**Hand-over note: walking robot for school supplier**

I am back from a supplier of teaching models, who sells ready-built demonstrators to schools and hobby clubs. They want a small two-legged humanoid robot, built of PVC sheet because their courses teach sheet work, that walks over a desk and swings its arms as it goes. They expect to take 300 a year.

What they need:

- A finger starts and stops it. No programming, no remote control.
- About one full stride a second (0.5 to 1.5 is fine), so that a class can follow the motion. It should cover the length of an A4 sheet, 300 mm, in two minutes without falling over.
- It runs at 3.7 V on 0.45 W, for 1.5 hours a charge. Their chargers take a lithium cell with a keyed two-pin plug of 2 mm pitch.
- Standing with its forearms lowered, it must fit a display box 110 mm high, 80 mm wide and 80 mm deep. Mass is 60 g at most, as it goes by letter post.
- Switched off in mid-step, it keeps its stance.
- Pupils will re-pose arms and legs by hand. The joints must then hold while it walks.
- Pupils will also hold it while it runs. That must not burn out the drive, and no finger may reach running gears.
- The supplier repairs returns himself. The drive has to come out with hand tools and a soldering iron, without cutting the body.
- Use is indoors, dry, 10 to 35 °C, on smooth desks.

Price matters: it sits at the lower end of the middle of their range, and at this volume there is little to spread tooling over.

For whoever takes this on: we have the usual model-maker's shop with printers, lathes, mills, a router, a laser and presses. Moulders, casters, sheet-metal firms, gear cutters and circuit-board makers are within reach, and motors, cells and fasteners come from catalogues.

# The design

## What 60 g on two legs asks for

I size everything at the mass limit: 60 g weighs 0.59 N. Three cases count: one leg carries all of it on a toe tip, someone holds the robot while it runs, and the power goes off in mid-step.

Energy is 0.45 W × 1.5 h = 0.68 Wh, or 182 mAh at 3.7 V. A 200 mAh pouch cell, 4 × 20 × 32.5 mm, covers it.

## One shaft for four limbs

| Choice | Taken | Alternative | Why it loses |
|---|---|---|---|
| Drive | One motor, a cross shaft, two opposed cranks | A 9 g servo at each hip and shoulder | 36 g of the 60 g, plus a controller |
| Leg guide | Slot on a rod 20 mm below the shaft | Rod 20 mm above | The arm pin, 15 mm above the crank pin, would move only 2.7 × 5/20 = 0.7 mm each way |
| Reduction | Worm, then two spur stages | Worm on a single wheel | 157 teeth of module 0.4 make a wheel 63 mm across |
| | | Spur gears only | Five stages of 2.8, and the legs can drive them back |

Each leg link hangs on a crank pin with 2.7 mm throw, and its slot slides on the guide rod. The foot rises and falls 5.4 mm against the body. The sole lies 44 mm below the hip, so it swings about 2.7 × (44/20 − 1) = 3.2 mm each way, opposite to the crank. The arm pin moves 2.7 × (1 + 15/20) = 4.7 mm each way and rocks the arm lever by about 18 degrees.

The pin-to-rod distance runs from 17.3 to 22.7 mm. The slot's end centres lie at 14 and 23.7 mm, so it never bottoms.

## Soles that are level only in mid-stride

The torso leans forward 17 degrees, and the thigh is set 17 degrees to its link, which levels the soles in mid-stride. At full stride the link rocks asin(2.7/20) = 8 degrees, so the robot stands on one heel and one toe. That stays open until it has walked: if it falls in this stance, it needs an ankle linkage, which isn't in the model.

The feet are 39 mm long. Two toes on each reach inward to 2 mm from the middle plane, which leaves 4 mm between left and right tips. A loaded leg may bend inward by up to 2 mm (estimate, to be tested), so I don't close that gap. The price is that the robot can't balance on one foot. It leans onto the other one and shuffles.

## Gearbox: 157 to 1 in 12 mm of width

The motor is a flat can, 10 × 8 × 12 mm, turning at 8,500 rpm under load. With 20 × 2.8 × 2.8 = 157 the shaft turns at 54 rpm, or 0.9 strides a second.

- **Torque:** lifting the body takes 0.59 N × 2.7 mm = 1.6 mN m. The drive gives 0.2 × 157 × 0.35 = 11 mN m, with 35 % efficiency as an estimate.
- **Stall:** behind its fuse the stalled motor gives 0.68 mN m, so 0.68 × 157 × 0.35 = 37 mN m reaches the shaft. That puts 37/5.6 = 6.6 N on the output wheel's teeth. At 2 mm width and a form factor of 0.3 that is 28 MPa. A leg pulled with 20 N asks more: 20 × 2.7/5.6 = 9.6 N, or 40 MPa. Acetal, which yields near 65 MPa, takes that for a short time.
- **Shaft:** the same stall gives 37/2.7 = 13.7 N at the crank pin in mid-stroke, 15.5 mm outside the case. In a 2 mm shaft that is 270 MPa. Near dead centre the force can be higher, so the shaft is quenched and tempered steel. It yields near 900 MPa, or 46 N at the pin; the force of a blocked leg must be measured against that.
- **Bearings:** with the whole weight on one leg, the near bore carries 1.5 N on 2 × 1.2 mm, or 0.6 MPa. At 6 mm/s that is 0.004 MPa m/s, and dry nylon bears about 0.1, so plain holes will do.
- **Holding:** the worm's lead angle is 5.7 degrees. It locks while friction stays above about 0.1.

Pinions have 10 teeth. A profile shift of +0.4 nearly removes the undercut, and −0.4 on the wheels keeps the centres at 7.6 mm.

## Sheet 1 mm thick, and joints that slip

The worst sheet section in the leg is the thigh at its knee hole, 7.7 mm wide net. A toe-tip load gives 0.59 N × 28.5 mm = 17 mN m, or 13 MPa. The hole's edge sees about 1.8 times that, 24 MPa, stride after stride. Rigid PVC yields near 50 MPa; fatigue at the hole has to be tested.

Hips and knees are screws with a disc spring of 80 N, because PVC creeps and a plain screw would lose its grip. Friction is about 90 mN m (estimate); the robot's weight asks at most 0.59 N × 25 mm = 15 mN m at the knee. Wave washers of 22 N let shoulders and elbows slip at about 25 mN m, before the lever's fork gives. Two notches in the thigh line up with the bracket's rear edge, so a hip can be reset by eye.

## Making 300 a year

| Pieces | Material | Process | What it asks of the shape |
|---|---|---|---|
| Side plates, leg links, upper arms, thighs, shins | PVC | Routed | Flat, holes and outline together |
| Yoke, hip piece, drive shell, cell holder, head, cap, levers, forearms, hooks, brackets, feet, toes | PVC | Steel-rule die, bent hot where folded; holes drilled in a jig, the levers' forks milled | Inside bends of 1 mm or more; holes after bending |
| Case halves | PA6 | Milled | All pockets open to the joint face |
| Worm wheel; idler and output wheels | PA6; acetal | Turned, hobbed | Hub on one side at most |
| Worm, pinions | Brass C360 | Turned; pinions hobbed | Bar work |
| Crankshaft; guide rod | 42CrMo4; stainless 303 | Sawn and turned; shaft flats milled | Bright 2 mm bar |
| Cranks, collars, crank bushes | Aluminium 6061-T6 | Turned | One crank for both sides |
| Pivot bushes; sleeves | Acetal; PA6 | Turned | Plain steps |
| Switch board | FR4 | Etched, soldered | Sits under the cap |

PVC isn't laser cut, since it gives off hydrogen chloride. Moulds for the gears would not pay at this volume.

The shaft's three flats are milled in one plane. The same crank, turned over on its flat, comes out 180 degrees from the other, so nobody has to time the legs.

## Bought parts and wiring

Motor, cell, fuse, slide switch, keyed socket and plug, springs, pins and M2 screws are bought. The circuit is one loop with a resettable fuse that trips at 0.3 A; a stalled motor takes 0.38 A through it. Without it, a motor held still would turn 0.45 A × 3.7 V = 1.7 W into heat. The fuse is a chip of 3.2 × 1.6 mm, soldered to the front of the switch board beside the socket's pins. Switch and socket face backward under the cap. The motor leads run down the back, and no wire crosses a moving joint.

## Assembly, and getting the drive out again

1. Close the gearbox, push the drive shell over it, and fit guide rod and hip piece.
2. Add side plates with arm levers, then cranks, links and rod clips.
3. Glue in the yoke; fit arms, cell holder and head.
4. Slide in the cell, and fit the legs last, set to their marks.

For repair, stop the robot with its set screws pointing aft. Slacken the crank screws and pull the clips; each leg comes off with its setting. Run the shaft on until the third set screw faces the key hole, and slacken it. Pull the plug and unsolder the motor leads. Shaft and guide rod then draw out sideways, and after the two side screws the gearbox slides out forward with shell and holder.

If the motor is dead, the worm holds the shaft wherever it stopped. Then unsolder the leads first and pull the motor 6 mm down by its can. The worm leaves its wheel after 2.5 + √(4.4² − 3.6²) = 5.0 mm, and the cranks turn by hand. An opening fitted to the 4 mm motor boss would stop the 4.8 mm worm, so the one in the case's bulkhead is 5.2 mm wide.

Walking thrust presses the motor up against the bulkhead. Downward, only its squeezed rubber pad holds it, with about 5 N (estimate, to be tested). A leg pulled by hand with 20 N asks 20 × 2.7/(7.84 × 4) = 1.7 N.

## Check against the brief

| Target | Verdict |
|---|---|
| Finger start and stop | Met: one slide switch |
| 0.5 to 1.5 strides a second | Met: 0.9 at rated motor speed, about 0.6 on a low cell, at most 0.9 × 4.2/2.7 = 1.4 on a full one (2.7 V is the motor's back-EMF at rated speed) |
| 300 mm in two minutes | To be tested: needs 2.8 mm a turn, 4.1 on a low cell; I estimate 1 to 11 with slip and leg flex. If it falls short, the soles need rubber or the cranks more throw |
| No falls | To be tested; the remedy would be the ankle linkage |
| 3.7 V, 0.45 W, 1.5 h | Met on rated data with a new cell: 0.74 Wh / 0.45 W = 1.6 h; to be tested at 10 °C, where it gives less; an aged cell will fall short. It must then be exchanged: it unplugs and slides out of its holder |
| Charger plug | Keyed, 2 mm pitch as asked; fit not shown: the supplier must name his chargers' plug make, polarity and current, which a 200 mAh cell has to bear |
| 110 × 80 × 80 mm | Met: about 94 high, 69 over the ankle screws, 48 deep |
| 60 g | Met by estimate: 49 g; to be weighed |
| Keeps its stance | To be tested: the worm is greased, and locks only while its friction exceeds about 0.1; if it creeps, the worm needs a larger pitch diameter |
| Posed joints hold | To be tested: legs 90 against 15 mN m; arms, under 2 g each, 25 against 0.02 N × 36 mm = 0.7 mN m |
| Held while running | Missed in the cold with a low cell: at 3.0 V a stalled motor takes only 0.38 × 3.0/3.7 = 0.31 A, and at 10 °C the fuse needs about 0.33 A to trip (estimate). To be tested besides: a leg held by its toes must flex up to 5.4 mm |
| Gears out of reach | Met: closed case, with a 2 mm key hole |
| Drive comes out | Met, with a dead motor too: the 4.8 mm worm passes the 5.2 mm opening in the bulkhead, so the motor pulls down and frees the shaft |
| 10 to 35 °C | Missed when warm: the fuse holds 0.125 A at room temperature and only about 0.11 A at 35 °C, and the motor draws 0.12 A. To be worked out: a fuse that holds 0.12 A at 35 °C and still trips on 0.31 A at 10 °C or, if none does both, a small electronic cut-off |
| Price | Not costed: quotes for 300 a year and the supplier's price limit are needed before release |

The weak spots are the dragged swing foot, the heel-and-toe stance and the sideways flex of the legs. All three come from keeping to one motor and thin sheet.

The model that follows has the plain fuse, not yet an overload protection that serves from 10 to 35 °C. That must be worked out and tried before the robot is released.

design.py (build123d, millimetres) builds the pieces and their assembly, and ends with product, the parts list, where each made piece names the folder of its shop programs. Its other words: bodies: what moves as one, the first standing still; joins: how the copies of a body hold; joints: a tree, each at 0 in the pose drawn; loops: pins that close a linkage; couples: gears, screws, belts and cables; cables: drawn only; order: each copy with the way it comes from, and how far; show: about six seconds of the product at work; yearly: how many are made in a year; spec: the ratings, loads, sizes and flows of such a product; drives: what moves each axis; tools: tool points with their payload; balances: it walks, flies, swims or balances. Part 1 of 2:

FILE: design.py
"""A walking humanoid of folded PVC sheet. One worm gearbox and two opposed cranks move both legs and both arms."""
from math import acos, atan, atan2, cos, degrees, pi, radians, sin, tan

from build123d import *


# The robot faces -y and its left is +x. Outlines are (aft, up) from the piece's own axis; an _X size is measured from the middle plane.
LEFT, RIGHT = 1, -1
SIDES = (LEFT, RIGHT)

# Sheet and fasteners
T = 1  # rigid PVC
BEND = 1  # inside radius of a hot bend
M2, M2_PITCH, M2_HOLE = 2, 0.4, 2.2
SLOT = 2.3  # for a 2 mm pin
NUT_FLATS, NUT_H, THIN_NUT_H = 4, 1.6, 1
PAN_HEAD, SMALL_PAN_HEAD, WAFER_HEAD = (4, 1.6), (3.5, 1.3), (4, 0.6)  # across, high
WASHER_D, WASHER_T, NYLON_T = 5, 0.3, 0.8
WAVE_T, WAVE_FREE, WAVE_FITTED = 0.2, 0.65, 0.5  # a single-wave spring washer presses shoulder and elbow with 22 N
DISC_T, DISC_FREE, DISC_FITTED = 0.25, 0.4, 0.3  # a disc spring presses hip and knee with 80 N
RED_D, RED_BORE, RED_T = 8, 3, 1
PLAY = 0.1  # end play on each side of a running piece

# Skeleton
LEG_H = 44  # hip over the sole
LEAN = 17  # the torso leans forward
HIP_SET = LEAN  # link to thigh on both sides, so that the soles are level in mid-stride; in full stride the rigid legs stand on one heel and one toe
THROW = 2.7
GUIDE_DROP = 20  # crankshaft to guide rod
PIVOT_RISE = 29.5  # crankshaft to the arm levers' pivots
ARM_PIN_RISE = 15  # crank pin to the pin that swings the arm
SPLAY = 12  # the arms hang outward
UPPER_ARM = 12  # shoulder to elbow
SHOULDER_SET = {LEFT: -32, RIGHT: -18}  # set by hand, against the lever
ELBOW_SET = {LEFT: -45, RIGHT: -42}  # set by hand, against the upper arm

# Torso
SIDE_X = 10
SIDE_W, SIDE_TOP, SIDE_BOTTOM, SIDE_CLIP = 12, 33, -23.5, (2, 2.5)
SIDE_SCREW = (2.5, 4.5)
SHAFT_HOLE = 3  # clears the crankshaft, which runs in the gearbox
YOKE_W, YOKE_TOP, YOKE_LEG = 10, 27, 10.75  # its legs stand on the shoulders of the hip piece
SHELL_TOP, SHELL_FRONT, SHELL_REAR = 15.5, -5.5, 3
SHELL_BOTTOM, SHELL_NOTCH = -3, (-1.5, 2)  # the notch passes over the crankshaft
SHELL_BOLT, SHELL_SPARE_HOLE = (-2.5, 10.5), (-3, 6)
SHELL_TAB_W, SHELL_TAB_END = 9, -6  # carries the cell holder
HIP_PIECE_W, HIP_PIECE_LEG = 7, 15  # joins the shell to the side plates
KEY_NOTCH = 3  # in its rear edge, over the key hole; its floor lies flush with the shell's rear edge

# Belly
BELLY_AT, BELLY_TILT = (-9, 6), 6  # top of the holder's back; it stands more upright than the torso
HOLDER_W, HOLDER_H, HOLDER_D = 23, 13, 8
HOLDER_FRONT, HOLDER_FACET, HOLDER_BEND = 11, 14, 1.5
SEAM_DEPTH = 0.3  # scored along both edges of the front
HOLDER_BACK_H = 19  # behind the cell
RIB_W, RIB_APART = 3, 6.5
CELL_T, CELL_W, CELL_L = 4, 20, 32.5  # pouch cell 402030 with its protection board
CELL_TAPE_L, CELL_EDGE_L, CELL_DROP = 8, 1.5, 14.5
PAD_T, PAD_W, PAD_H = 1.5, 14, 17  # soft foam, squeezed by a third; it holds the cell with about 2 N and stands up under it as a lip

# Head
HEAD_AT, HEAD_TILT = (-12.6, 36), 6  # its lower front edge, and its nod against the torso
HEAD_W, HEAD_L, HEAD_H, HEAD_SKIRT, HEAD_SLOPE, HEAD_BEND = 18.5, 21, 6.5, 1.8, 45, 2
EYES_APART, EYES_DOWN = 8.4, 0.6
CHIN_W, CHIN_FRONT, CHIN_REAR, CHIN_RAKE, CHIN_TAB = 9, -8, 2.5, (15, 6), 4
CAP_W, CAP_REAR, CAP_L, CAP_LIP, CAP_DROOP, CAP_CLIP = 17, 15, 8, 3, 30, 1
BOARD_AT, BOARD_L, BOARD_T = 10.5, 17.6, 0.8
# Switch and socket face aft under the cap
SWITCH_L, SWITCH_W, SWITCH_H, SWITCH_PITCH, SWITCH_TRAVEL = 8.5, 3.7, 3.5, 2.5, 2
SWITCH_KNOB, SWITCH_PIN, SWITCH_HOLE = (2, 1.5, 3), (0.6, 0.4, 3.2), 0.9
SOCKET_L, SOCKET_W, SOCKET_H, SOCKET_WALL = 5.7, 3.7, 5, 0.45  # keyed battery connector of 2 mm pitch, as on the cells of toys
SOCKET_PITCH, SOCKET_PIN, SOCKET_HOLE = 2, (0.5, 0.5, 3), 0.8
PLUG_L, PLUG_RIDGE = 8.5, (0.4, 1)  # it stands out behind the knob, where two fingers pinch its ridges (high, long)
SWITCH_AT, SOCKET_AT, FUSE_AT = 4, -5.9, -3.3  # along the board, toward the robot's right
FUSE = (1.6, 3.2, 0.8)  # chip size 1206, upright on the board's front
MOTOR_PADS, PAD_HOLE = [(-1.65, -0.75), (-1.65, 0.75)], 0.7
LINK_PADS, LINK_DOWN = (SOCKET_AT, 7.8), 1  # the blue wire link is soldered on its front

# Gearbox
MODULE, PRESSURE_ANGLE, SHIFT, BACKLASH = 0.4, 20, 0.4, 0.05
PINION_TEETH, WHEEL_TEETH, WORM_WHEEL_TEETH = 10, 28, 20
CENTRES = MODULE * (PINION_TEETH + WHEEL_TEETH) / 2
IDLER_ANGLE, WORM_WHEEL_ANGLE = -41, -130  # from the crankshaft to the idler, and from there on
WORM_PITCH_D, WORM_L, WORM_PAST, WORM_BORE = 4, 6, 2.5, 1.05  # bonded on the motor shaft with retaining compound
WORM_LEAD = pi * MODULE
WORM_HELIX = degrees(atan(MODULE / WORM_PITCH_D))
PIN_D, DOWEL_L, GEAR_BORE = 1.5, 12, 1.55  # ISO 2338 pins carry the gears and dowel the halves
GEAR_PIN_L = 16  # it stands out of both halves, so that one which works loose meets a side plate before it leaves its seat
PIN_HOLE = {RIGHT: 1.45, LEFT: 1.55}  # pressed into the right half; the left half slides on
CASE_DOWELS = [(-4.6, 7.2), (-5.3, -14)]
KEY_HOLE, KEY_HOLE_REACH = 2, 14  # in the joint face, upright over the output wheel's set screw
CASE_SCREW_HOLE = {RIGHT: M2, LEFT: M2_HOLE}
JOURNAL_D, WHEEL_BORE = 3, 2.95  # knurled press fit
PINION_L, WORM_WHEEL_W, IDLER_W, OUTPUT_W = 8.8, 2, 1.5, 2
IDLER_X, HUB_D, HUB_L = 2.8, 9.5, 4.5
IDLER_HUB_D, IDLER_HUB_L = 5, 1.3
WAIST_D, WAIST_L = 3.8, 3.15  # the second pinion has no teeth where the output wheel's set screw passes
CASE_X, CASE_WALL, GEAR_ROOM, CASE_CORNER = 6, 1.5, 0.4, 1.1
CASE_OUTLINE = [(-7.7, 3), (-6, 13.5), (1.5, 13.5), (9.3, 5.5), (13.4, -1), (13.4, -23), (-3, -23), (-7.7, -17)]
CASE_SCREWS = [(7.4, 3.3), (-3.8, -17.5)]
MOTOR_D, MOTOR_FLATS, MOTOR_L, MOTOR_END_L = 10, 8, 12, 1.5  # flat-can motor M10
MOTOR_BOSS, MOTOR_SHAFT, MOTOR_TAGS = (4, 0.8), (1, 7), 5
MOTOR_DROP, BULKHEAD = 6, 1.2  # worm wheel's axis to the motor's face
MOTOR_PAD, PAD_SQUEEZE = (1, 5, 4.5), 0.25  # rubber, which presses the motor onto the floor of the right half
ROD_D, ROD_HOLE, ROD_FLAT = 2, 2.05, 0.25
HUB_BORE = 2.02  # cranks and output wheel slide on the bright bar
FLAT_L, SET_SCREW_L = 2.4, 4  # flats and set screws on the crankshaft

# Cranks and guide
COLLAR_D, COLLAR_L = 4, 4.5
CRANK_D, CRANK_T = 10, 3.6
BUSH_D, BUSH_NECK, BUSH_HOLE, BUSH_BORE = 5, 3.2, 3.4, 2.1
SLEEVE_D, SLEEVE_BORE = 3.5, 2.1  # loose spacers on the guide rod
GROOVE_D, GROOVE_W, ROD_END = 1.5, 0.5, 1  # for a DIN 6799 clip at each end of the rod
CLIP_D, CLIP_T, CLIP_MOUTH = 4, 0.4, 1.3
LEAD_IN, EDGE = 0.3, 0.2  # on bores and shaft ends; on thin walls and outer edges

# Arms
LEVER_X, LEVER_W, LEVER_TOP, LEVER_DROP, LEVER_SPAN, LEVER_FLAP = 16, 7, 6, 19.5, 8, 7.2
LEVER_SLOT_FROM, SHOULDER_DROP = 5, 3.8
UPPER_ARM_W, UPPER_ARM_END, CLIP = 6, 3.2, 1.5
FOREARM_L, FOREARM_HEEL, FOREARM_TOP, FOREARM_FOLD = 19, 3.5, 5, 4.2
FOREARM_BEVEL, FOREARM_LIP, FOREARM_FOLD_ANGLE = 2.6, 2, 45
FOREARM_NOSE_CLIP, FOREARM_HEEL_CLIP = (3.3, 1.6), (3.8, 3.8)
HOOK_W, HOOK_FROM, HOOK_UP, HOOK_RUNS, HOOK_BEND = 5, 12.5, 1.2, (11.5, 4.8, 3.9), 65

# Legs
LINK_X, LINK_TOP, LINK_BOTTOM, LINK_W = 21, 20.5, 28, (7, 9)
LINK_SLOT = (14, 23.7)  # centres of its ends, below the crank pin
BRACKET_W, BRACKET_H, BRACKET_D, BRACKET_TABS, BRACKET_SCREW = 7.5, 9, 8, (11, 9.5), 8
THIGH_OUTLINE = [(-5.3, 3.2), (-9.3, -8), (-9.3, -18.5), (-3.5, -20.5), (9, 3.2)]
INDEX_D = 1  # two notches in the thigh's edges line up with the bracket's rear edge when the hip is set
KNEE, ANKLE = (-4.5, -12.8), (4.3, -38)  # from the hip; the knee is set with the front edges of thigh and shin flush
SHIN_FRONT, SHIN_REAR, SHIN_TOP, SHIN_CLIP = -9.3, 12.5, -7.3, 3
FOOT_L, FOOT_AFT, FOOT_H, FOOT_FLANGE = 39, 0.8, 8.5, 12
FOOT_HEEL_CLIP, FOOT_FLANGE_CLIP = (5, 3.5), (9, 3)
TOE_TIP_X, TOE_ROOT_W, TOE_TIP_W, TOE_TIP_BACK = 2, 10, 6.3, 1.2  # the tips still pass each other when the loaded leg bends inward

# Places that follow
LINK_OUT = LINK_X + T
THIGH_X = LINK_OUT + BRACKET_D
SHIN_X = THIGH_X + T
FOOT_X = SHIN_X + 2 * T  # outside of the foot's wall
CRANK_X = SIDE_X + T + PLAY + COLLAR_L
CRANKSHAFT_L = 2 * (CRANK_X + CRANK_T - 2 * PLAY)
BUSH_NECK_L = T + 2 * PLAY
PIVOT_BUSH_X = SIDE_X + T + THIN_NUT_H
PIVOT_BUSH_L = LEVER_X - PLAY - PIVOT_BUSH_X
CRANK_BUSH_L = LINK_X - PLAY - CRANK_X - CRANK_T
LONG_SLEEVE_L = LINK_X - PLAY - SIDE_X - T
SHORT_SLEEVE_L = SIDE_X - CASE_X
OUTER_SLEEVE_X = LINK_OUT + 3 * PLAY
GROOVE_X = OUTER_SLEEVE_X + SHORT_SLEEVE_L
GUIDE_ROD_L = 2 * (GROOVE_X + GROOVE_W + ROD_END)
OUTPUT_X = -PINION_L / 2 + PLAY
FLATS_AT = (-CRANK_X - CRANK_T / 2, OUTPUT_X + OUTPUT_W + HUB_L / 2, CRANK_X + CRANK_T / 2)
TOE_L = FOOT_X - T - TOE_TIP_X
POUCH_L = CELL_L - CELL_TAPE_L - CELL_EDGE_L
ON_AXIS = (Align.CENTER, Align.CENTER, Align.MIN)
HANGING = (Align.CENTER, Align.CENTER, Align.MAX)


def toward(start, length, angle):
    return (start[0] + length * cos(radians(angle)), start[1] + length * sin(radians(angle)))


def run(start, *legs):
    """Corners of a line that goes on by (length, direction) for each leg."""
    line = [start]
    for length, angle in legs:
        line.append(toward(line[-1], length, angle))
    return line


def both_halves(half):
    return half + [(-x, z) for x, z in reversed(half)]


def tip_radius(teeth, shift=0):
    return MODULE * (teeth / 2 + 1 + shift)


IDLER_AT = toward((0, 0), CENTRES, IDLER_ANGLE)
WORM_WHEEL_AT = toward(IDLER_AT, CENTRES, WORM_WHEEL_ANGLE)
MOTOR_AT = (WORM_WHEEL_AT[0] + (MODULE * WORM_WHEEL_TEETH + WORM_PITCH_D) / 2, WORM_WHEEL_AT[1] - MOTOR_DROP)
GUIDE_AT = (0, -GUIDE_DROP)
KEY_ANGLE = 90 - LEAN

# Middle lines of the folded strips
MID = T / 2
YOKE_LINE = both_halves([(MID - SIDE_X, -YOKE_LEG), (MID - SIDE_X, -MID)])
HIP_PIECE_LINE = both_halves([(MID - SIDE_X, SHELL_TOP + T - HIP_PIECE_LEG), (MID - SIDE_X, SHELL_TOP + MID)])
SHELL_LINE = both_halves([(-CASE_X - MID, SHELL_BOTTOM), (-CASE_X - MID, SHELL_TOP - MID)])
SHELL_TAB_LINE = [(SHELL_FRONT, SHELL_TOP - MID),
                  *[(BELLY_AT[0] + MID / cos(radians(BELLY_TILT)) + (z - BELLY_AT[1]) * tan(radians(BELLY_TILT)), z) for z in (SHELL_TOP - MID, SHELL_TAB_END)]]
HOLDER_LINE = both_halves([(MID - HOLDER_W / 2, 0),
                           (MID - HOLDER_W / 2, HOLDER_D - MID - ((HOLDER_W - HOLDER_FRONT) / 2 - MID) * tan(radians(HOLDER_FACET))),
                           (-HOLDER_FRONT / 2, HOLDER_D - MID)])
HEAD_LINE = both_halves([(MID - HEAD_L / 2, 0), (MID - HEAD_L / 2, HEAD_SKIRT),
                         (MID - HEAD_L / 2 + (HEAD_H - MID - HEAD_SKIRT) / tan(radians(HEAD_SLOPE)), HEAD_H - MID)])
CAP_LINE = run((0, MID), (CAP_L, 180), (CAP_LIP, 180 + CAP_DROOP))
LEVER_LINE = run((MID, -LEVER_DROP), (LEVER_DROP + LEVER_TOP - MID, 90), (LEVER_SPAN, 0), (LEVER_FLAP, SPLAY - 90))
SHOULDER_AT = toward(LEVER_LINE[2], SHOULDER_DROP, SPLAY - 90)
FOREARM_LINE = run((FOREARM_TOP, MID), (FOREARM_TOP + FOREARM_FOLD, 180), (FOREARM_BEVEL, 180 + FOREARM_FOLD_ANGLE), (FOREARM_LIP, 180 + 2 * FOREARM_FOLD_ANGLE))
HOOK_LINE = run((0, -MID), *[(length, -i * HOOK_BEND) for i, length in enumerate(HOOK_RUNS)])
BRACKET_LINE = [(MID, -BRACKET_TABS[1]), (MID, MID - BRACKET_H / 2), (BRACKET_D - MID, MID - BRACKET_H / 2),
                (BRACKET_D - MID, BRACKET_H / 2 - MID), (MID, BRACKET_H / 2 - MID), (MID, BRACKET_TABS[0])]
FOOT_LINE = [(-FOOT_FLANGE, MID), (-MID, MID), (-MID, FOOT_H)]
FOOT_SCREW = (ANKLE[0] - FOOT_AFT, LEG_H + ANKLE[1] - T)


def chin_corner(aft, rake):
    """Where a wall of the chin, raked from its foot at aft, meets the middle line of the tab under the head."""
    foot, slope = YOKE_TOP + MID, tan(radians(HEAD_TILT))
    rise = (HEAD_AT[1] - MID / cos(radians(HEAD_TILT)) + (aft - HEAD_AT[0]) * slope - foot) / (1 - slope * tan(radians(rake)))
    return (aft + rise * tan(radians(rake)), MID + rise)


CHIN_TOPS = (chin_corner(CHIN_FRONT, -CHIN_RAKE[0]), chin_corner(CHIN_REAR, CHIN_RAKE[1]))
CHIN_LINE = [toward(CHIN_TOPS[0], CHIN_TAB, HEAD_TILT), CHIN_TOPS[0], (CHIN_FRONT, MID), (CHIN_REAR, MID), CHIN_TOPS[1], toward(CHIN_TOPS[1], -CHIN_TAB, HEAD_TILT)]


def folded(line, radius=BEND):
    """Section of a strip that is bent at each corner of its middle line."""
    points = [Vector(p) for p in line]
    ways = [(b - a).normalized() for a, b in zip(points, points[1:])]
    lefts = [Vector(-way.Y, way.X) for way in ways]
    with BuildSketch(mode=Mode.PRIVATE) as section:
        with BuildLine():
            for off in (MID, -MID):
                here = points[0] + lefts[0] * off
                for corner, a, b, left_a, left_b in zip(points[1:], ways, ways[1:], lefts, lefts[1:]):
                    setback = (radius + MID) * tan(radians(a.get_angle(b)) / 2)
                    start, end = corner - a * setback + left_a * off, corner + b * setback + left_b * off
                    Line(here, start)
                    TangentArc(start, end, tangent=a)
                    here = end
                Line(here, points[-1] + lefts[-1] * off)
            for point, left in ((points[0], lefts[0]), (points[-1], lefts[-1])):
                Line(point + left * MID, point - left * MID)
        make_face()
    return section.sketch


def strip(line, width, radius=BEND):
    """A folded strip with its section in XZ and its width along y."""
    with BuildPart(mode=Mode.PRIVATE) as part:
        extrude(Plane.XZ * folded(line, radius), amount=width / 2, both=True)
    return part.part


def plate(outline, holes=()):
    """A flat piece on z = 0 with holes (centre, diameter)."""
    with BuildPart(mode=Mode.PRIVATE) as part:
        with BuildSketch():
            with BuildLine():
                Polyline(*outline, close=True)
            make_face()
            for centre, d in holes:
                with Locations(centre):
                    Circle(d / 2, mode=Mode.SUBTRACT)
        extrude(amount=T, dir=(0, 0, 1))
    return part.part


def corner(at, a, b):
    """The triangle that is clipped off a corner: a along the first axis, b along the second."""
    with BuildSketch(mode=Mode.PRIVATE) as clip:
        with BuildLine():
            Polyline(at, (at[0] + a, at[1]), (at[0], at[1] + b), close=True)
        make_face()
    return clip.sketch


def flat(length, width):
    with BuildPart(mode=Mode.PRIVATE) as part:
        Box(length, width, T, align=ON_AXIS)
    return part.part


# Torso


def make_side_plate():
    half = SIDE_W / 2
    outline = [(-half, SIDE_BOTTOM), (half, SIDE_BOTTOM), (half, SIDE_TOP), (SIDE_CLIP[0] - half, SIDE_TOP), (-half, SIDE_TOP - SIDE_CLIP[1])]
    return plate(outline, [((0, PIVOT_RISE), M2_HOLE), (SIDE_SCREW, M2_HOLE), ((0, 0), SHAFT_HOLE), (GUIDE_AT, ROD_HOLE)])


def make_yoke():
    return strip(YOKE_LINE, YOKE_W)


def make_hip_piece():
    with BuildPart() as piece:
        add(strip(HIP_PIECE_LINE, HIP_PIECE_W))
        with BuildSketch(Plane.YZ):
            with Locations((0, SIDE_SCREW[1])):
                Circle(M2_HOLE / 2)
        extrude(amount=SIDE_X, both=True, mode=Mode.SUBTRACT)
        with BuildSketch(Plane.XY.offset(SHELL_TOP)):
            with Locations((0, HIP_PIECE_W / 2)):
                Rectangle(KEY_NOTCH, KEY_NOTCH, align=(Align.CENTER, Align.MAX))
        extrude(amount=T, mode=Mode.SUBTRACT)
    return piece.part


def make_drive_shell():
    with BuildPart() as shell:
        with Locations((0, (SHELL_FRONT + SHELL_REAR) / 2, 0)):
            add(strip(SHELL_LINE, SHELL_REAR - SHELL_FRONT))
        extrude(Plane.YZ * folded(SHELL_TAB_LINE), amount=SHELL_TAB_W / 2, both=True)
        with BuildSketch(Plane.YZ):
            with Locations(SHELL_BOLT, SHELL_SPARE_HOLE):
                Circle(M2_HOLE / 2)
            with Locations(SHELL_NOTCH):
                Rectangle(SHELL_REAR - SHELL_NOTCH[0], SHELL_NOTCH[1] - SHELL_BOTTOM, align=(Align.MIN, Align.MAX))
        extrude(amount=CASE_X + T, both=True, mode=Mode.SUBTRACT)
    return shell.part


def make_holder_band():
    with BuildPart() as band:
        add(strip(HOLDER_LINE, HOLDER_H, HOLDER_BEND))
        with BuildSketch(Plane.XZ):
            with Locations(*[(s * HOLDER_FRONT / 2, HOLDER_D - SEAM_DEPTH) for s in SIDES]):
                Polygon((0, 0), (T, T), (-T, T), align=None)
        extrude(amount=HOLDER_H, both=True, mode=Mode.SUBTRACT)
    return band.part


def make_holder_back():
    return flat(HOLDER_W - 2 * T, HOLDER_BACK_H)


def make_holder_rib():
    return flat(RIB_W, HOLDER_H)


# Head


def make_chin():
    return strip(CHIN_LINE, CHIN_W)


def make_head_shell():
    return strip(HEAD_LINE, HEAD_W, HEAD_BEND)


def make_head_base():
    return flat(HEAD_L - 2 * T, HEAD_W)


def make_head_rib():
    return flat(RIB_W, HEAD_W)


def make_cap():
    with BuildPart() as cap:
        add(strip(CAP_LINE, CAP_W))
        lip = Plane((CAP_LINE[2][0], 0, CAP_LINE[2][1]), x_dir=(cos(radians(CAP_DROOP)), 0, sin(radians(CAP_DROOP))), z_dir=(-sin(radians(CAP_DROOP)), 0, cos(radians(CAP_DROOP))))
        for s in SIDES:
            extrude(lip * corner((0, s * CAP_W / 2), CAP_CLIP, -s * CAP_CLIP), amount=T, both=True, mode=Mode.SUBTRACT)
    return cap.part


SWITCH_PINS = [i * SWITCH_PITCH for i in (-1, 0, 1)]
SOCKET_PINS = [i * SOCKET_PITCH / 2 for i in (-1, 1)]
BOARD_HOLES = [*[((SWITCH_AT + x, 0), SWITCH_HOLE) for x in SWITCH_PINS], *[((SOCKET_AT + x, 0), SOCKET_HOLE) for x in SOCKET_PINS], *[(at, PAD_HOLE) for at in MOTOR_PADS]]


def make_switch_board():
    with BuildPart() as board:
        with BuildSketch():
            Rectangle(BOARD_L, SWITCH_W)
            for centre, d in BOARD_HOLES:
                with Locations(centre):
                    Circle(d / 2, mode=Mode.SUBTRACT)
        extrude(amount=BOARD_T)
    return board.part


# Arms


def make_arm_lever():
    with BuildPart() as lever:
        add(strip(LEVER_LINE, LEVER_W))
        with BuildSketch(Plane.YZ):
            Circle(BUSH_HOLE / 2)
            SlotCenterPoint((0, -LEVER_DROP), (0, -LEVER_SLOT_FROM), SLOT)
        extrude(amount=T, mode=Mode.SUBTRACT)
        with Locations(Location((SHOULDER_AT[0], 0, SHOULDER_AT[1]), (0, 90 - SPLAY, 0))):
            Cylinder(M2_HOLE / 2, 2 * T, mode=Mode.SUBTRACT)
    return lever.part


def make_upper_arm():
    with BuildPart() as arm:
        with BuildSketch() as face:
            with Locations((0, -UPPER_ARM / 2)):
                Rectangle(UPPER_ARM_W, UPPER_ARM + 2 * UPPER_ARM_END)
            chamfer(face.vertices(), CLIP)
            with Locations((0, 0), (0, -UPPER_ARM)):
                Circle(M2_HOLE / 2, mode=Mode.SUBTRACT)
        extrude(amount=T)
    return arm.part


def make_left_forearm():
    """The elbow is the origin, y runs toward the hook, x toward the upper edge and z outward."""
    with BuildPart() as arm:
        with Locations((0, (FOREARM_L - FOREARM_HEEL) / 2, 0)):
            add(strip(FOREARM_LINE, FOREARM_L + FOREARM_HEEL))
        with BuildSketch():
            add(corner((FOREARM_TOP, FOREARM_L), -FOREARM_NOSE_CLIP[1], -FOREARM_NOSE_CLIP[0]))
            add(corner((FOREARM_TOP, -FOREARM_HEEL), -FOREARM_HEEL_CLIP[1], FOREARM_HEEL_CLIP[0]))
            Circle(M2_HOLE / 2)
        extrude(amount=T, both=True, mode=Mode.SUBTRACT)
    return arm.part


def make_right_forearm():
    with BuildPart() as arm:
        mirror(make_left_forearm(), about=Plane.XZ)
    return arm.part


def make_hook():
    return strip(HOOK_LINE, HOOK_W)


# Legs


def make_leg_link():
    top, bottom = (w / 2 for w in LINK_W)
    outline = [(-bottom, -LINK_BOTTOM), (bottom, -LINK_BOTTOM), (bottom, 0), (top, LINK_TOP), (-top, LINK_TOP), (-bottom, 0)]
    with BuildPart() as link:
        add(plate(outline, [((0, 0), BUSH_HOLE), ((0, BRACKET_SCREW), M2_HOLE), ((0, ARM_PIN_RISE), M2_HOLE)]))
        with BuildSketch():
            SlotCenterPoint((0, -sum(LINK_SLOT) / 2), (0, -LINK_SLOT[0]), SLOT)
        extrude(amount=T, mode=Mode.SUBTRACT)
    return link.part


def make_hip_bracket():
    """With the hip screw out, a 2 mm driver reaches the crank pin through its hole."""
    with BuildPart() as bracket:
        add(strip(BRACKET_LINE, BRACKET_W))
        with BuildSketch(Plane.YZ):
            with Locations((0, 0), (0, BRACKET_SCREW)):
                Circle(M2_HOLE / 2)
        extrude(amount=BRACKET_D, mode=Mode.SUBTRACT)
    return bracket.part


def index_mark(a, b):
    """Where the line of the bracket's rear edge crosses the thigh's edge from a to b."""
    aft_a, aft_b = (y * cos(radians(HIP_SET)) + z * sin(radians(HIP_SET)) for y, z in (a, b))
    share = (BRACKET_W / 2 - aft_a) / (aft_b - aft_a)
    return (a[0] + share * (b[0] - a[0]), a[1] + share * (b[1] - a[1]))


THIGH_HOLES = [((0, 0), M2_HOLE), (KNEE, M2_HOLE)]
INDEX_MARKS = [(index_mark(THIGH_OUTLINE[-1], end), INDEX_D) for end in (THIGH_OUTLINE[0], THIGH_OUTLINE[-2])]


def make_thigh():
    return plate(THIGH_OUTLINE, THIGH_HOLES + INDEX_MARKS)


def make_shin():
    """Its lower edge sits in the foot's bend, so the foot can't turn on the one ankle screw."""
    bottom = 2 * T + BEND - LEG_H
    outline = [(SHIN_FRONT, bottom), (SHIN_REAR, bottom), (SHIN_REAR, SHIN_TOP - SHIN_CLIP), (SHIN_REAR - SHIN_CLIP, SHIN_TOP), (SHIN_FRONT, SHIN_TOP)]
    return plate(outline, [(KNEE, M2_HOLE), (ANKLE, M2_HOLE)])


def make_left_foot():
    with BuildPart() as foot:
        add(strip(FOOT_LINE, FOOT_L))
        with BuildSketch(Plane.YZ):
            add(corner((FOOT_L / 2, FOOT_H), -FOOT_HEEL_CLIP[0], -FOOT_HEEL_CLIP[1]))
            with Locations(FOOT_SCREW):
                Circle(M2_HOLE / 2)
        extrude(amount=T, both=True, mode=Mode.SUBTRACT)
        with BuildSketch():
            for end in (1, -1):
                add(corner((-FOOT_FLANGE, end * FOOT_L / 2), FOOT_FLANGE_CLIP[0], -end * FOOT_FLANGE_CLIP[1]))
        extrude(amount=T, both=True, mode=Mode.SUBTRACT)
    return foot.part


def make_right_foot():
    with BuildPart() as foot:
        mirror(make_left_foot(), about=Plane.XZ)
    return foot.part


TOE_OUTLINE = [(0, 0), (0, TOE_ROOT_W), (T - FOOT_FLANGE, TOE_ROOT_W), (-TOE_L, TOE_TIP_BACK + TOE_TIP_W), (-TOE_L, TOE_TIP_BACK), (T - FOOT_FLANGE, 0)]


def make_toe():
    """Glued on in a flat jig, flush with the end of the foot."""
    return plate(TOE_OUTLINE)


# Gearbox


def gear_face(teeth, shift=0, backlash=0):
    """Involute teeth, the first on +x."""
    pitch, angle = MODULE * teeth / 2, radians(PRESSURE_ANGLE)
    base, tip, root = pitch * cos(angle), tip_radius(teeth, shift), pitch - MODULE * (1.25 - shift)
    half_at_base = (MODULE * (pi / 2 + 2 * shift * tan(angle)) - backlash) / (2 * pitch) + tan(angle) - angle
    radii = [base + (tip - base) * part for part in (0, 0.1, 0.35, 0.65, 1)]
    flank = [(r, degrees(half_at_base - tan(acos(base / r)) + acos(base / r))) for r in radii]
    foot, step = flank[0][1], 360 / teeth
    with BuildSketch(mode=Mode.PRIVATE) as face:
        with BuildLine():
            for middle in (i * step for i in range(teeth)):
                rising, falling = ([toward((0, 0), r, middle + way * half) for r, half in flank] for way in (-1, 1))
                Line(toward((0, 0), root, middle - foot), rising[0])
                Spline(*rising)
                ThreePointArc(rising[-1], toward((0, 0), tip, middle), falling[-1])
                Spline(*falling)
                Line(falling[0], toward((0, 0), root, middle + foot))
                ThreePointArc(*[toward((0, 0), root, middle + a) for a in (foot, step / 2, step - foot)])
        make_face()
    return face.sketch


def pinion(toothed):
    """Teeth from z = 0, then the knurled seat of the wheel."""
    with BuildPart(mode=Mode.PRIVATE) as part:
        extrude(gear_face(PINION_TEETH, SHIFT), amount=toothed, dir=(0, 0, 1))
        Cylinder(JOURNAL_D / 2, PINION_L, align=ON_AXIS)
        chamfer(part.edges().group_by(Axis.Z)[-1], EDGE)
        with Locations((0, 0, PINION_L)):
            CounterSinkHole(GEAR_BORE / 2, GEAR_BORE / 2 + LEAD_IN, counter_sink_angle=90)
    return part.part


FIRST_TOOTHED = (PINION_L - WORM_WHEEL_W) / 2
SECOND_TOOTHED = PINION_L / 2 + IDLER_X - IDLER_HUB_L - WAIST_L


def make_first_pinion():
    return pinion(FIRST_TOOTHED)


def make_second_pinion():
    with BuildPart() as part:
        add(pinion(SECOND_TOOTHED))
        with BuildSketch(Plane.XY.offset(SECOND_TOOTHED)):
            Circle(WAIST_D / 2)
            Circle(GEAR_BORE / 2, mode=Mode.SUBTRACT)
        extrude(amount=WAIST_L)
        Cone(GEAR_BORE / 2 + LEAD_IN, GEAR_BORE / 2, LEAD_IN, align=ON_AXIS, mode=Mode.SUBTRACT)
    return part.part


WORM_WHEEL_TWIST = degrees(WORM_WHEEL_W * tan(radians(WORM_HELIX)) / (MODULE * WORM_WHEEL_TEETH / 2))


def make_worm_wheel():
    """A tooth stands on +x at half the width."""
    face = gear_face(WORM_WHEEL_TEETH, 0, BACKLASH).face().rotate(Axis.Z, -WORM_WHEEL_TWIST / 2)
    with BuildPart() as wheel:
        add(Solid.extrude_linear_with_rotation(face, (0, 0, 0), (0, 0, WORM_WHEEL_W), WORM_WHEEL_TWIST))
        with Locations((0, 0, WORM_WHEEL_W)):
            CounterSinkHole(WHEEL_BORE / 2, WHEEL_BORE / 2 + LEAD_IN, counter_sink_angle=90)
    return wheel.part


def make_idler_wheel():
    with BuildPart() as wheel:
        extrude(gear_face(WHEEL_TEETH, -SHIFT, BACKLASH), amount=IDLER_W, dir=(0, 0, 1))
        Cylinder(IDLER_HUB_D / 2, IDLER_W + IDLER_HUB_L, align=ON_AXIS)
        with Locations((0, 0, IDLER_W + IDLER_HUB_L)):
            CounterSinkHole(WHEEL_BORE / 2, WHEEL_BORE / 2 + LEAD_IN, counter_sink_angle=90)
    return wheel.part


def make_output_wheel():
    with BuildPart() as wheel:
        extrude(gear_face(WHEEL_TEETH, -SHIFT, BACKLASH), amount=OUTPUT_W, dir=(0, 0, 1))
        Cylinder(HUB_D / 2, OUTPUT_W + HUB_L, align=ON_AXIS)
        with Locations((0, 0, OUTPUT_W + HUB_L)):
            CounterSinkHole(HUB_BORE / 2, HUB_BORE / 2 + LEAD_IN, counter_sink_angle=90)
        with Locations(Location((0, 0, OUTPUT_W + HUB_L / 2), (-90, 0, 0))):
            Cylinder(M2 / 2, HUB_D, align=ON_AXIS, mode=Mode.SUBTRACT)
    return wheel.part


WORM_TIP, WORM_ROOT = WORM_PITCH_D / 2 + MODULE, WORM_PITCH_D / 2 - 1.25 * MODULE
WORM_GAP_ROOT = WORM_LEAD / 2 - 2.5 * MODULE * tan(radians(PRESSURE_ANGLE))


def make_worm():
    """Right-handed, one start; a gap passes +x at the height of the wheel's axis."""
    first = WORM_L - WORM_PAST - 4 * WORM_LEAD
    flare = (WORM_TIP + PLAY - WORM_ROOT) * tan(radians(PRESSURE_ANGLE))
    with BuildSketch(Plane.XZ) as gap:
        Polygon((WORM_ROOT, first - WORM_GAP_ROOT / 2), (WORM_TIP + PLAY, first - WORM_GAP_ROOT / 2 - flare),
                (WORM_TIP + PLAY, first + WORM_GAP_ROOT / 2 + flare), (WORM_ROOT, first + WORM_GAP_ROOT / 2), align=None)
    with BuildPart() as one_turn:
        sweep(gap.sketch, path=Edge.make_helix(WORM_LEAD, WORM_LEAD, WORM_ROOT, center=(0, 0, first)), is_frenet=True)
    with BuildPart() as worm:
        Cylinder(WORM_TIP, WORM_L, rotation=(0, 0, 90), align=ON_AXIS)
        for i in range(7):
            with Locations((0, 0, i * WORM_LEAD)):
                add(one_turn.part, mode=Mode.SUBTRACT)
        Cylinder(WORM_BORE / 2, WORM_L, align=ON_AXIS, mode=Mode.SUBTRACT)
    return worm.part


GEAR_ROOMS = [((0, 0), tip_radius(WHEEL_TEETH, -SHIFT) + GEAR_ROOM), (IDLER_AT, tip_radius(WHEEL_TEETH, -SHIFT) + GEAR_ROOM),
              (WORM_WHEEL_AT, tip_radius(WORM_WHEEL_TEETH) + GEAR_ROOM)]
SEAT_RELIEF = 2.5  # lets the motor's square edge into the seat's corners
SEAT_RELIEFS = [(MOTOR_AT[0] + s * (MOTOR_D / 2 - 0.8), MOTOR_AT[1] - 0.8) for s in SIDES]
BOSS_SLOT = 2 * (WORM_TIP + 2 * PLAY)  # wider than the boss, so that a dead motor pulls out downward with its worm
SEAT_DEPTH = {RIGHT: MOTOR_FLATS / 2, LEFT: MOTOR_FLATS / 2 + MOTOR_PAD[0] - PAD_SQUEEZE}
PIN_PLACES = (WORM_WHEEL_AT, IDLER_AT)


def case_outline():
    with BuildSketch(mode=Mode.PRIVATE) as face:
        with BuildLine():
            Polyline(*CASE_OUTLINE, close=True)
        make_face()
        fillet(face.vertices(), CASE_CORNER)
    return face.sketch


def gear_room():
    with BuildSketch(mode=Mode.PRIVATE) as room:
        with Locations((MOTOR_AT[0], MOTOR_AT[1] + BULKHEAD)):
            RectangleRounded(2 * (WORM_TIP + GEAR_ROOM), 2 * MOTOR_DROP, CASE_CORNER, align=(Align.CENTER, Align.MIN))
        for centre, radius in GEAR_ROOMS:
            with Locations(centre):
                Circle(radius)
        fillet(room.vertices().sort_by(Axis.X)[0], CASE_CORNER)  # the ridge between output wheel and worm wheel
    return room.sketch


def motor_seat():
    with BuildSketch(mode=Mode.PRIVATE) as seat:
        with Locations(MOTOR_AT):
            Rectangle(MOTOR_D, MOTOR_L, align=(Align.CENTER, Align.MAX))
        with Locations(*SEAT_RELIEFS):
            Circle(SEAT_RELIEF / 2)
    return seat.sketch


def case_holes(side):
    return [(SHELL_BOLT, M2_HOLE), *[(at, CASE_SCREW_HOLE[side]) for at in CASE_SCREWS]]


def case_bores(side):
    """Centre, diameter, and how far under the joint face the mouth with its lead-in lies."""
    floor = CASE_X - CASE_WALL
    return [((0, 0), ROD_HOLE, floor), *[(at, PIN_HOLE[side], floor) for at in PIN_PLACES], (GUIDE_AT, ROD_HOLE, 0), *[(at, PIN_HOLE[side], 0) for at in CASE_DOWELS]]


def case_half(way):
    """The joint face is z = 0; the half lies toward way."""
    with BuildPart(mode=Mode.PRIVATE) as case:
        extrude(case_outline(), amount=CASE_X, dir=(0, 0, way))
        extrude(gear_room(), amount=CASE_X - CASE_WALL, dir=(0, 0, way), mode=Mode.SUBTRACT)
        extrude(motor_seat(), amount=SEAT_DEPTH[way], dir=(0, 0, way), mode=Mode.SUBTRACT)
        with BuildSketch():
            with Locations(MOTOR_AT):
                Rectangle(BOSS_SLOT, 4 * BULKHEAD)
        extrude(amount=way * BOSS_SLOT / 2, mode=Mode.SUBTRACT)
        with BuildSketch():
            for centre, d in case_holes(way):
                with Locations(centre):
                    Circle(d / 2)
        extrude(amount=way * CASE_X, mode=Mode.SUBTRACT)
        with BuildSketch():
            Rectangle(KEY_HOLE_REACH, KEY_HOLE, rotation=KEY_ANGLE, align=(Align.MIN, Align.CENTER))
        extrude(amount=way * KEY_HOLE / 2, mode=Mode.SUBTRACT)
        for centre, d, depth in case_bores(way):
            with Locations(Plane((*centre, way * depth), z_dir=(0, 0, -way))):
                CounterSinkHole(d / 2, d / 2 + LEAD_IN, counter_sink_angle=90)
    return case.part


def make_left_case():
    return case_half(LEFT)


def make_right_case():
    return case_half(RIGHT)


def make_crankshaft():
    with BuildPart() as shaft:
        Cylinder(ROD_D / 2, CRANKSHAFT_L)
        chamfer(shaft.edges().filter_by(GeomType.CIRCLE), LEAD_IN)
        with Locations(*[(0, ROD_D / 2, z) for z in FLATS_AT]):
            Box(ROD_D, 2 * ROD_FLAT, FLAT_L, mode=Mode.SUBTRACT)
    return shaft.part


def make_guide_rod():
    with BuildPart() as rod:
        Cylinder(ROD_D / 2, GUIDE_ROD_L)
        chamfer(rod.edges().filter_by(GeomType.CIRCLE), LEAD_IN)
        with Locations(*[(0, 0, s * (GROOVE_X + GROOVE_W / 2)) for s in SIDES]):
            Cylinder(ROD_D, GROOVE_W, mode=Mode.SUBTRACT)
            Cylinder(GROOVE_D / 2, GROOVE_W)
    return rod.part


def make_crank():
    """The set screw stands square to the throw: turned over on the same flat, the second crank is opposed to the first. Its top face stops on the collar."""
    with BuildPart() as crank:
        Cylinder(CRANK_D / 2, CRANK_T, align=ON_AXIS)
        chamfer(crank.edges().filter_by(GeomType.CIRCLE), EDGE)
        with Locations((0, 0, CRANK_T)):
            CounterSinkHole(HUB_BORE / 2, HUB_BORE / 2 + LEAD_IN, counter_sink_angle=90)
        with Locations((-THROW, 0, CRANK_T)):
            Hole(M2 / 2)
        with Locations(Location((0, 0, CRANK_T / 2), (-90, 0, 0))):
            Cylinder(M2 / 2, CRANK_D, align=ON_AXIS, mode=Mode.SUBTRACT)
    return crank.part


def bush(length):
    """The link turns free on the neck, between the shoulder and a washer."""
    with BuildPart(mode=Mode.PRIVATE) as part:
        Cylinder(BUSH_D / 2, length, align=ON_AXIS)
        Cylinder(BUSH_NECK / 2, length + BUSH_NECK_L, align=ON_AXIS)
        chamfer(part.edges().group_by(Axis.Z)[-1], EDGE)
        Cylinder(BUSH_BORE / 2, length + BUSH_NECK_L, align=ON_AXIS, mode=Mode.SUBTRACT)
    return part.part


def make_pivot_bush():
    """It carries no preload: the post nut clamps the screw to the side plate, and the pivot nut is only run down by finger and lacquered."""
    return bush(PIVOT_BUSH_L)


def make_crank_bush():
    """Of metal, since the crank pin is tightened on its neck with 0.1 N m."""
    return bush(CRANK_BUSH_L)


def ring(outside, bore, length, edge=0):
    with BuildPart(mode=Mode.PRIVATE) as part:
        Cylinder(outside / 2, length, align=ON_AXIS)
        if edge:
            chamfer(part.edges().group_by(Axis.Z)[-1], edge)
        Cylinder(bore / 2, length, align=ON_AXIS, mode=Mode.SUBTRACT)
    return part.part


def make_collar():
    return ring(COLLAR_D, SLEEVE_BORE, COLLAR_L, EDGE)


def make_long_sleeve():
    return ring(SLEEVE_D, SLEEVE_BORE, LONG_SLEEVE_L, EDGE)


def make_short_sleeve():
    return ring(SLEEVE_D, SLEEVE_BORE, SHORT_SLEEVE_L, EDGE)


# Bought parts


def make_screw(length, head_sizes=PAN_HEAD):
    """M2 with a cross recess: ISO 7045, a small pan head or a wafer head."""
    across, head = head_sizes
    with BuildPart() as screw:
        Cylinder(across / 2, head, align=ON_AXIS)
        fillet(screw.edges().group_by(Axis.Z)[-1], head / 2)
        Cylinder(M2 / 2, length, align=HANGING)
        chamfer(screw.edges().group_by(Axis.Z)[0], EDGE)
        for turn in (0, 90):
            with BuildSketch(Plane.XZ.rotated((0, 0, turn))):
                with Locations((0, head)):
                    Trapezoid(2.2, 1, 50, rotation=180, align=(Align.CENTER, Align.MIN))
            extrude(amount=0.25, both=True, mode=Mode.SUBTRACT)
    return screw.part


def make_nut(height):
    with BuildPart() as nut:
        with BuildSketch():
            RegularPolygon(NUT_FLATS / 2, 6, major_radius=False, rotation=30)
            Circle(M2 / 2, mode=Mode.SUBTRACT)
        extrude(amount=height)
        with BuildSketch(Plane.XZ):
            Polygon((0, 0), (1.95, 0), (2.35, 0.25), (2.35, height - 0.25), (1.95, height), (0, height), align=None)
        revolve(axis=Axis.Z, mode=Mode.INTERSECT)
    return nut.part


def make_wave_washer():
    """At its free height."""
    rise = WAVE_FREE - WAVE_T
    radius = (WASHER_D ** 2 / 4 + rise ** 2) / (2 * rise)
    with BuildPart() as washer:
        with BuildSketch(Plane.XZ):
            with Locations((0, rise - radius)):
                Circle(radius + WAVE_T)
                Circle(radius, mode=Mode.SUBTRACT)
        extrude(amount=WASHER_D, both=True)
        Cylinder(WASHER_D / 2, 4 * WAVE_FREE, mode=Mode.INTERSECT)
        Cylinder(M2_HOLE / 2, 4 * WAVE_FREE, mode=Mode.SUBTRACT)
    return washer.part


def make_disc_spring():
    """At its free height."""
    with BuildPart() as spring:
        with BuildSketch(Plane.XZ):
            Polygon((WASHER_D / 2, 0), (WASHER_D / 2, DISC_T), (M2_HOLE / 2, DISC_FREE), (M2_HOLE / 2, DISC_FREE - DISC_T), align=None)
        revolve(axis=Axis.Z)
    return spring.part


def make_pin(length):
    with BuildPart() as pin:
        Cylinder(PIN_D / 2, length, align=ON_AXIS)
        chamfer(pin.edges().filter_by(GeomType.CIRCLE), PIN_D / 10)
    return pin.part


def make_set_screw():
    with BuildPart() as screw:
        Cylinder(M2 / 2, SET_SCREW_L, align=HANGING)
        chamfer(screw.edges().group_by(Axis.Z)[0], 0.4)
        with BuildSketch():
            RegularPolygon(0.45, 6, major_radius=False)
        extrude(amount=-1.2, mode=Mode.SUBTRACT)
    return screw.part


def make_clip():
    """DIN 6799, open toward +x."""
    with BuildPart() as clip:
        with BuildSketch():
            Circle(CLIP_D / 2)
            Circle(GROOVE_D / 2, mode=Mode.SUBTRACT)
            Rectangle(CLIP_D, CLIP_MOUTH, align=(Align.MIN, Align.CENTER), mode=Mode.SUBTRACT)
        extrude(amount=CLIP_T)
    return clip.part


def make_motor_pad():
    with BuildPart() as pad:
        Box(*MOTOR_PAD, align=(Align.MIN, Align.CENTER, Align.MAX))
    return pad.part


def make_motor_can():
    with BuildPart() as can:
        with BuildSketch():
            Circle(MOTOR_D / 2)
            Rectangle(MOTOR_FLATS, MOTOR_D, mode=Mode.INTERSECT)
        extrude(amount=-MOTOR_L)
        Cylinder(MOTOR_BOSS[0] / 2, MOTOR_BOSS[1], align=ON_AXIS)
        with Locations((0, 0, -MOTOR_L)):
            with GridLocations(MOTOR_TAGS, 0, 2, 1):
                Box(0.3, 1.2, MOTOR_END_L, align=HANGING)  # solder tags
        with Locations((0, 0, MOTOR_BOSS[1])):
            Hole(MOTOR_SHAFT[0] / 2 + 0.02, MOTOR_L)
    return can.part


def make_motor_shaft():
    with BuildPart() as shaft:
        with Locations((0, 0, MOTOR_SHAFT[1])):
            Cylinder(MOTOR_SHAFT[0] / 2, MOTOR_SHAFT[1] + MOTOR_L - 1, align=HANGING)
        chamfer(shaft.edges().group_by(Axis.Z)[-1], EDGE)
    return shaft.part


def make_cell_pouch():
    with BuildPart() as pouch:
        with BuildSketch():
            RectangleRounded(CELL_W, CELL_T, 0.45 * CELL_T)
        extrude(amount=POUCH_L)
        fillet(pouch.edges().group_by(Axis.Z)[0], 1)
    return pouch.part


CELL_BOARD = (CELL_W - 3.6, 0.8, CELL_TAPE_L - 1)
CELL_TABS, CELL_TAPE_T = 10, 0.8


def make_cell_tape():
    with BuildPart() as tape:
        with BuildSketch():
            RectangleRounded(CELL_W, CELL_T, 0.45 * CELL_T)
        extrude(amount=CELL_TAPE_L)
        with Locations((0, (CELL_BOARD[1] - CELL_T) / 2, CELL_TAPE_L)):
            Box(*CELL_BOARD, align=HANGING, mode=Mode.SUBTRACT)
        Box(CELL_BOARD[0], CELL_T - 2 * CELL_TAPE_T, CELL_TAPE_L, align=ON_AXIS, mode=Mode.SUBTRACT)  # room for the cell's tabs
    return tape.part


def make_cell_board():
    with BuildPart() as board:
        Box(*CELL_BOARD, align=HANGING)
    return board.part


def make_cell_edge():
    with BuildPart() as edge:
        Box(CELL_W - 0.4, CELL_T - 1, CELL_EDGE_L, align=ON_AXIS)
        fillet(edge.edges().filter_by(Axis.X).group_by(Axis.Z)[-1], 1.2)
    return edge.part


def make_foam_pad():
    with BuildPart() as pad:
        Box(PAD_W, PAD_H, PAD_T, align=ON_AXIS)
    return pad.part


def make_switch_body():
    with BuildPart() as body:
        Box(SWITCH_L, SWITCH_W, SWITCH_H, align=ON_AXIS)
        with Locations((0, 0, SWITCH_H)):
            Box(SWITCH_KNOB[0] + SWITCH_TRAVEL, SWITCH_KNOB[1] + 2 * PLAY, 1, align=HANGING, mode=Mode.SUBTRACT)
        with Locations(*[(x, 0, 0) for x in SWITCH_PINS]):
            Box(*SWITCH_PIN, align=HANGING)
    return body.part


def make_switch_knob():
    with BuildPart() as knob:
        with Locations((-SWITCH_TRAVEL / 2, 0, SWITCH_H - 0.95)):
            Box(*SWITCH_KNOB[:2], SWITCH_KNOB[2] + 0.95, align=ON_AXIS)
    return knob.part


PLUG = (SOCKET_L - 2 * SOCKET_WALL, SOCKET_W - 2 * SOCKET_WALL, PLUG_L)
PLUG_SEAT, PLUG_KEY, PLUG_GRIP = 1.2, (1, SOCKET_WALL), 0.04


def make_socket():
    with BuildPart() as socket:
        Box(SOCKET_L, SOCKET_W, SOCKET_H, align=ON_AXIS)
        with Locations((0, 0, PLUG_SEAT)):
            Box(*PLUG, align=ON_AXIS, mode=Mode.SUBTRACT)
        with Locations((0, (SOCKET_WALL - SOCKET_W) / 2, PLUG_SEAT)):
            Box(*PLUG_KEY, SOCKET_H, align=ON_AXIS, mode=Mode.SUBTRACT)  # keyway
        with Locations(*[(x, 0, 0) for x in SOCKET_PINS]):
            Box(*SOCKET_PIN, align=HANGING)
    return socket.part


def make_plug():
    with BuildPart() as plug:
        Box(PLUG[0] + PLUG_GRIP, *PLUG[1:], align=ON_AXIS)
        with Locations((0, (SOCKET_WALL - SOCKET_W) / 2 + PLAY, 0)):
            Box(PLUG_KEY[0] - PLAY, PLUG_KEY[1], PLUG_L, align=ON_AXIS)
        with Locations((0, 0, PLUG_L)):
            Box(PLUG[0] + 2 * PLUG_RIDGE[0], PLUG[1], PLUG_RIDGE[1], align=HANGING)
    return plug.part


def make_fuse():
    with BuildPart() as fuse:
        Box(*FUSE, align=HANGING)
    return fuse.part


# Frames: x across, y aft, z up; a positive turn about x swings what hangs below backward.


def shift(x=0, at=(0, 0)):
    return Pos(x, *at)


def swing(angle):
    return Rot(angle, 0, 0)


def spot(frame, x=0, y=0, z=0):
    return tuple((frame * Pos(x, y, z)).position)


def way(frame, x=0, y=0, z=0):
    return tuple((frame * Pos(x, y, z)).position - frame.position)


def hang(top, bottom):
    """The swing of the line from top to bottom."""
    return degrees(atan2(bottom[1] - top[1], top[2] - bottom[2]))


def lay(frame, s, x):
    """A flat piece with its inner face x from the middle, on side s."""
    return frame * shift(s * x - T * (s == RIGHT)) * Plane.YZ.location


def outward(frame, s, x, at=(0, 0)):
    """A round piece on side s that starts at x and points outward."""
    return frame * shift(s * x, at) * Rot(0, 90 * s, 0)


def inward(frame, s, x, at=(0, 0)):
    return frame * shift(s * x, at) * Rot(0, -90 * s, 0)


def facing(frame, s, x):
    """A folded piece whose +x is outward on side s."""
    return frame * shift(s * x) * Rot(0, 0, 90 - 90 * s)


def spun(frame, x, at, angle):
    return frame * shift(x, at) * swing(angle) * Plane.YZ.location


LINK_SWING = {s: hang((0, s * THROW, 0), spot(swing(LEAN), 0, *GUIDE_AT)) for s in SIDES}
CRANK_Z = -min(spot(swing(LINK_SWING[s] - HIP_SET), 0, FOOT_AFT + end * FOOT_L / 2, -LEG_H)[2] for s in SIDES for end in (-1, 1))  # over the floor
LEVEL = shift(0, (0, CRANK_Z))
TORSO = LEVEL * swing(LEAN)
BELLY = TORSO * shift(0, BELLY_AT) * swing(-BELLY_TILT)
HOLDER = BELLY * swing(90)  # z forward, y up
CELL = BELLY * shift(0, (2 * T + CELL_T / 2 - HOLDER_D, -CELL_DROP))
HEAD = TORSO * shift(0, HEAD_AT) * swing(HEAD_TILT)
SKULL = HEAD * shift(0, (HEAD_L / 2, 0)) * Rot(0, 0, 90)

FACE = HEAD * shift(0, (HEAD_L / 2 + (HEAD_LINE[1][0] + HEAD_LINE[2][0]) / 2, (HEAD_LINE[1][1] + HEAD_LINE[2][1]) / 2)) * swing(HEAD_SLOPE)
BOARD = HEAD * shift(0, (BOARD_AT, HEAD_H + SWITCH_W / 2)) * Rot(0, 0, 180) * swing(90)  # z aft, y up
MOTOR = TORSO * shift(0, MOTOR_AT)
HIP = {s: LEVEL * shift(0, (s * THROW, 0)) for s in SIDES}
LINK = {s: HIP[s] * swing(LINK_SWING[s]) for s in SIDES}
LEG = {s: LINK[s] * swing(-HIP_SET) for s in SIDES}
LEVER_SWING = {s: hang(spot(TORSO, z=PIVOT_RISE), spot(LINK[s], z=ARM_PIN_RISE)) for s in SIDES}
LEVER = {s: Pos(spot(TORSO, z=PIVOT_RISE)) * swing(LEVER_SWING[s]) for s in SIDES}
SHOULDER = {s: LEVER[s] * Pos(s * (LEVER_X + SHOULDER_AT[0]), 0, SHOULDER_AT[1]) * Rot(0, -s * SPLAY, 0) for s in SIDES}
UPPER = {s: SHOULDER[s] * swing(SHOULDER_SET[s]) for s in SIDES}
ELBOW = {s: UPPER[s] * shift(0, (0, -UPPER_ARM)) * swing(ELBOW_SET[s]) for s in SIDES}
FOREARM = {s: ELBOW[s] * Plane((s * (MID + T), 0, 0), x_dir=(0, -1, 0), z_dir=(s, 0, 0)).location for s in SIDES}
HOOK = {s: ELBOW[s] * Plane((s * (MID + T), -HOOK_UP, -HOOK_FROM), x_dir=(0, 0, -1), z_dir=(s, 0, 0)).location for s in SIDES}
SOLE = {s: LEG[s] * shift(0, (FOOT_AFT, -LEG_H)) for s in SIDES}
TOES = [SOLE[s] * Pos(s * (FOOT_X - T), end * FOOT_L / 2, T * (s == end)) * Rot(0, 0, 90 - 90 * s) * swing(180 * (s == end)) for s in SIDES for end in (-1, 1)]
SECOND_PINION_TURN = IDLER_ANGLE + 180 - (180 - (IDLER_ANGLE + LEAN) * WHEEL_TEETH) / PINION_TEETH
FIRST_PINION_TURN = WORM_WHEEL_ANGLE + 180 - 180 / PINION_TEETH

if __name__ == "__main__":
    pan = {length: make_screw(length) for length in (3, 4, 6, 8, 10, 16)}
    small_pan, wafer = {length: make_screw(length, SMALL_PAN_HEAD) for length in (5, 6)}, make_screw(6, WAFER_HEAD)
    nut, thin_nut, set_screw = make_nut(NUT_H), make_nut(THIN_NUT_H), make_set_screw()
    gear_pin, dowel = make_pin(GEAR_PIN_L), make_pin(DOWEL_L)
    washer, nylon_washer = (ring(WASHER_D, M2_HOLE, thickness) for thickness in (WASHER_T, NYLON_T))
    wave_washer, disc_spring = make_wave_washer(), make_disc_spring()
    red_washer, collar, short_sleeve = ring(RED_D, RED_BORE, RED_T), make_collar(), make_short_sleeve()
    side_out, neck_end, arm_pin, bracket_screw = SIDE_X + T, T + PLAY, (0, ARM_PIN_RISE), (0, BRACKET_SCREW)
    assembly = Compound(children=[
        spun(TORSO, 0, (0, 0), 0) * make_right_case(),  # Right case-1
        spun(TORSO, 0, (0, 0), 0) * make_left_case(),  # Left case-1
        *[outward(TORSO, LEFT, CASE_X, at) * pan[10] for at in CASE_SCREWS],  # Case screw
        *[spun(TORSO, -GEAR_PIN_L / 2, at, 0) * gear_pin for at in PIN_PLACES],  # Gear pin
        *[spun(TORSO, -CASE_X, at, 0) * dowel for at in CASE_DOWELS],  # Case dowel
        MOTOR * make_motor_can(),  # Motor-1
        MOTOR * make_motor_shaft(),  # Motor shaft-1
        MOTOR * Pos(MOTOR_FLATS / 2, 0, -1) * make_motor_pad(),  # Motor pad-1
        MOTOR * Pos(0, 0, MOTOR_DROP + WORM_PAST - WORM_L) * Rot(0, 0, -90) * make_worm(),  # Worm-1
        spun(TORSO, -WORM_WHEEL_W / 2, WORM_WHEEL_AT, 0) * make_worm_wheel(),  # Worm wheel-1
        spun(TORSO, PINION_L / 2, WORM_WHEEL_AT, FIRST_PINION_TURN) * swing(180) * make_first_pinion(),  # First pinion-1
        spun(TORSO, IDLER_X + IDLER_W, IDLER_AT, WORM_WHEEL_ANGLE) * swing(180) * make_idler_wheel(),  # Idler wheel-1
        spun(TORSO, -PINION_L / 2, IDLER_AT, SECOND_PINION_TURN) * make_second_pinion(),  # Second pinion-1
        spun(LEVEL, OUTPUT_X, (0, 0), 0) * make_output_wheel(),  # Output wheel-1
        spun(LEVEL, 0, (0, 0), 0) * make_crankshaft(),  # Crankshaft-1
        *[LEVEL * Pos(x, 0, ROD_D / 2 - ROD_FLAT + SET_SCREW_L) * set_screw for x in reversed(FLATS_AT)],  # Set screw
        *[outward(LEVEL, s, side_out + PLAY) * collar for s in SIDES],  # Collar
        *[LEVEL * Plane((s * (CRANK_X + CRANK_T), 0, 0), x_dir=(0, -s, 0), z_dir=(-s, 0, 0)).location * make_crank() for s in SIDES],  # Crank
        *[outward(HIP[s], s, CRANK_X + CRANK_T) * make_crank_bush() for s in SIDES],  # Crank bush
        *[outward(HIP[s], s, LINK_X + neck_end) * washer for s in SIDES],  # Crank washer
        *[outward(HIP[s], s, LINK_X + neck_end + WASHER_T) * pan[6] for s in SIDES],  # Crank pin
        TORSO * make_drive_shell(),  # Drive shell-1
        outward(TORSO, LEFT, CASE_X + T, SHELL_BOLT) * pan[16],  # Shell screw-1
        outward(TORSO, RIGHT, CASE_X + T, SHELL_BOLT) * washer,  # Shell washer-1
        outward(TORSO, RIGHT, CASE_X + T + WASHER_T, SHELL_BOLT) * nut,  # Shell nut-1
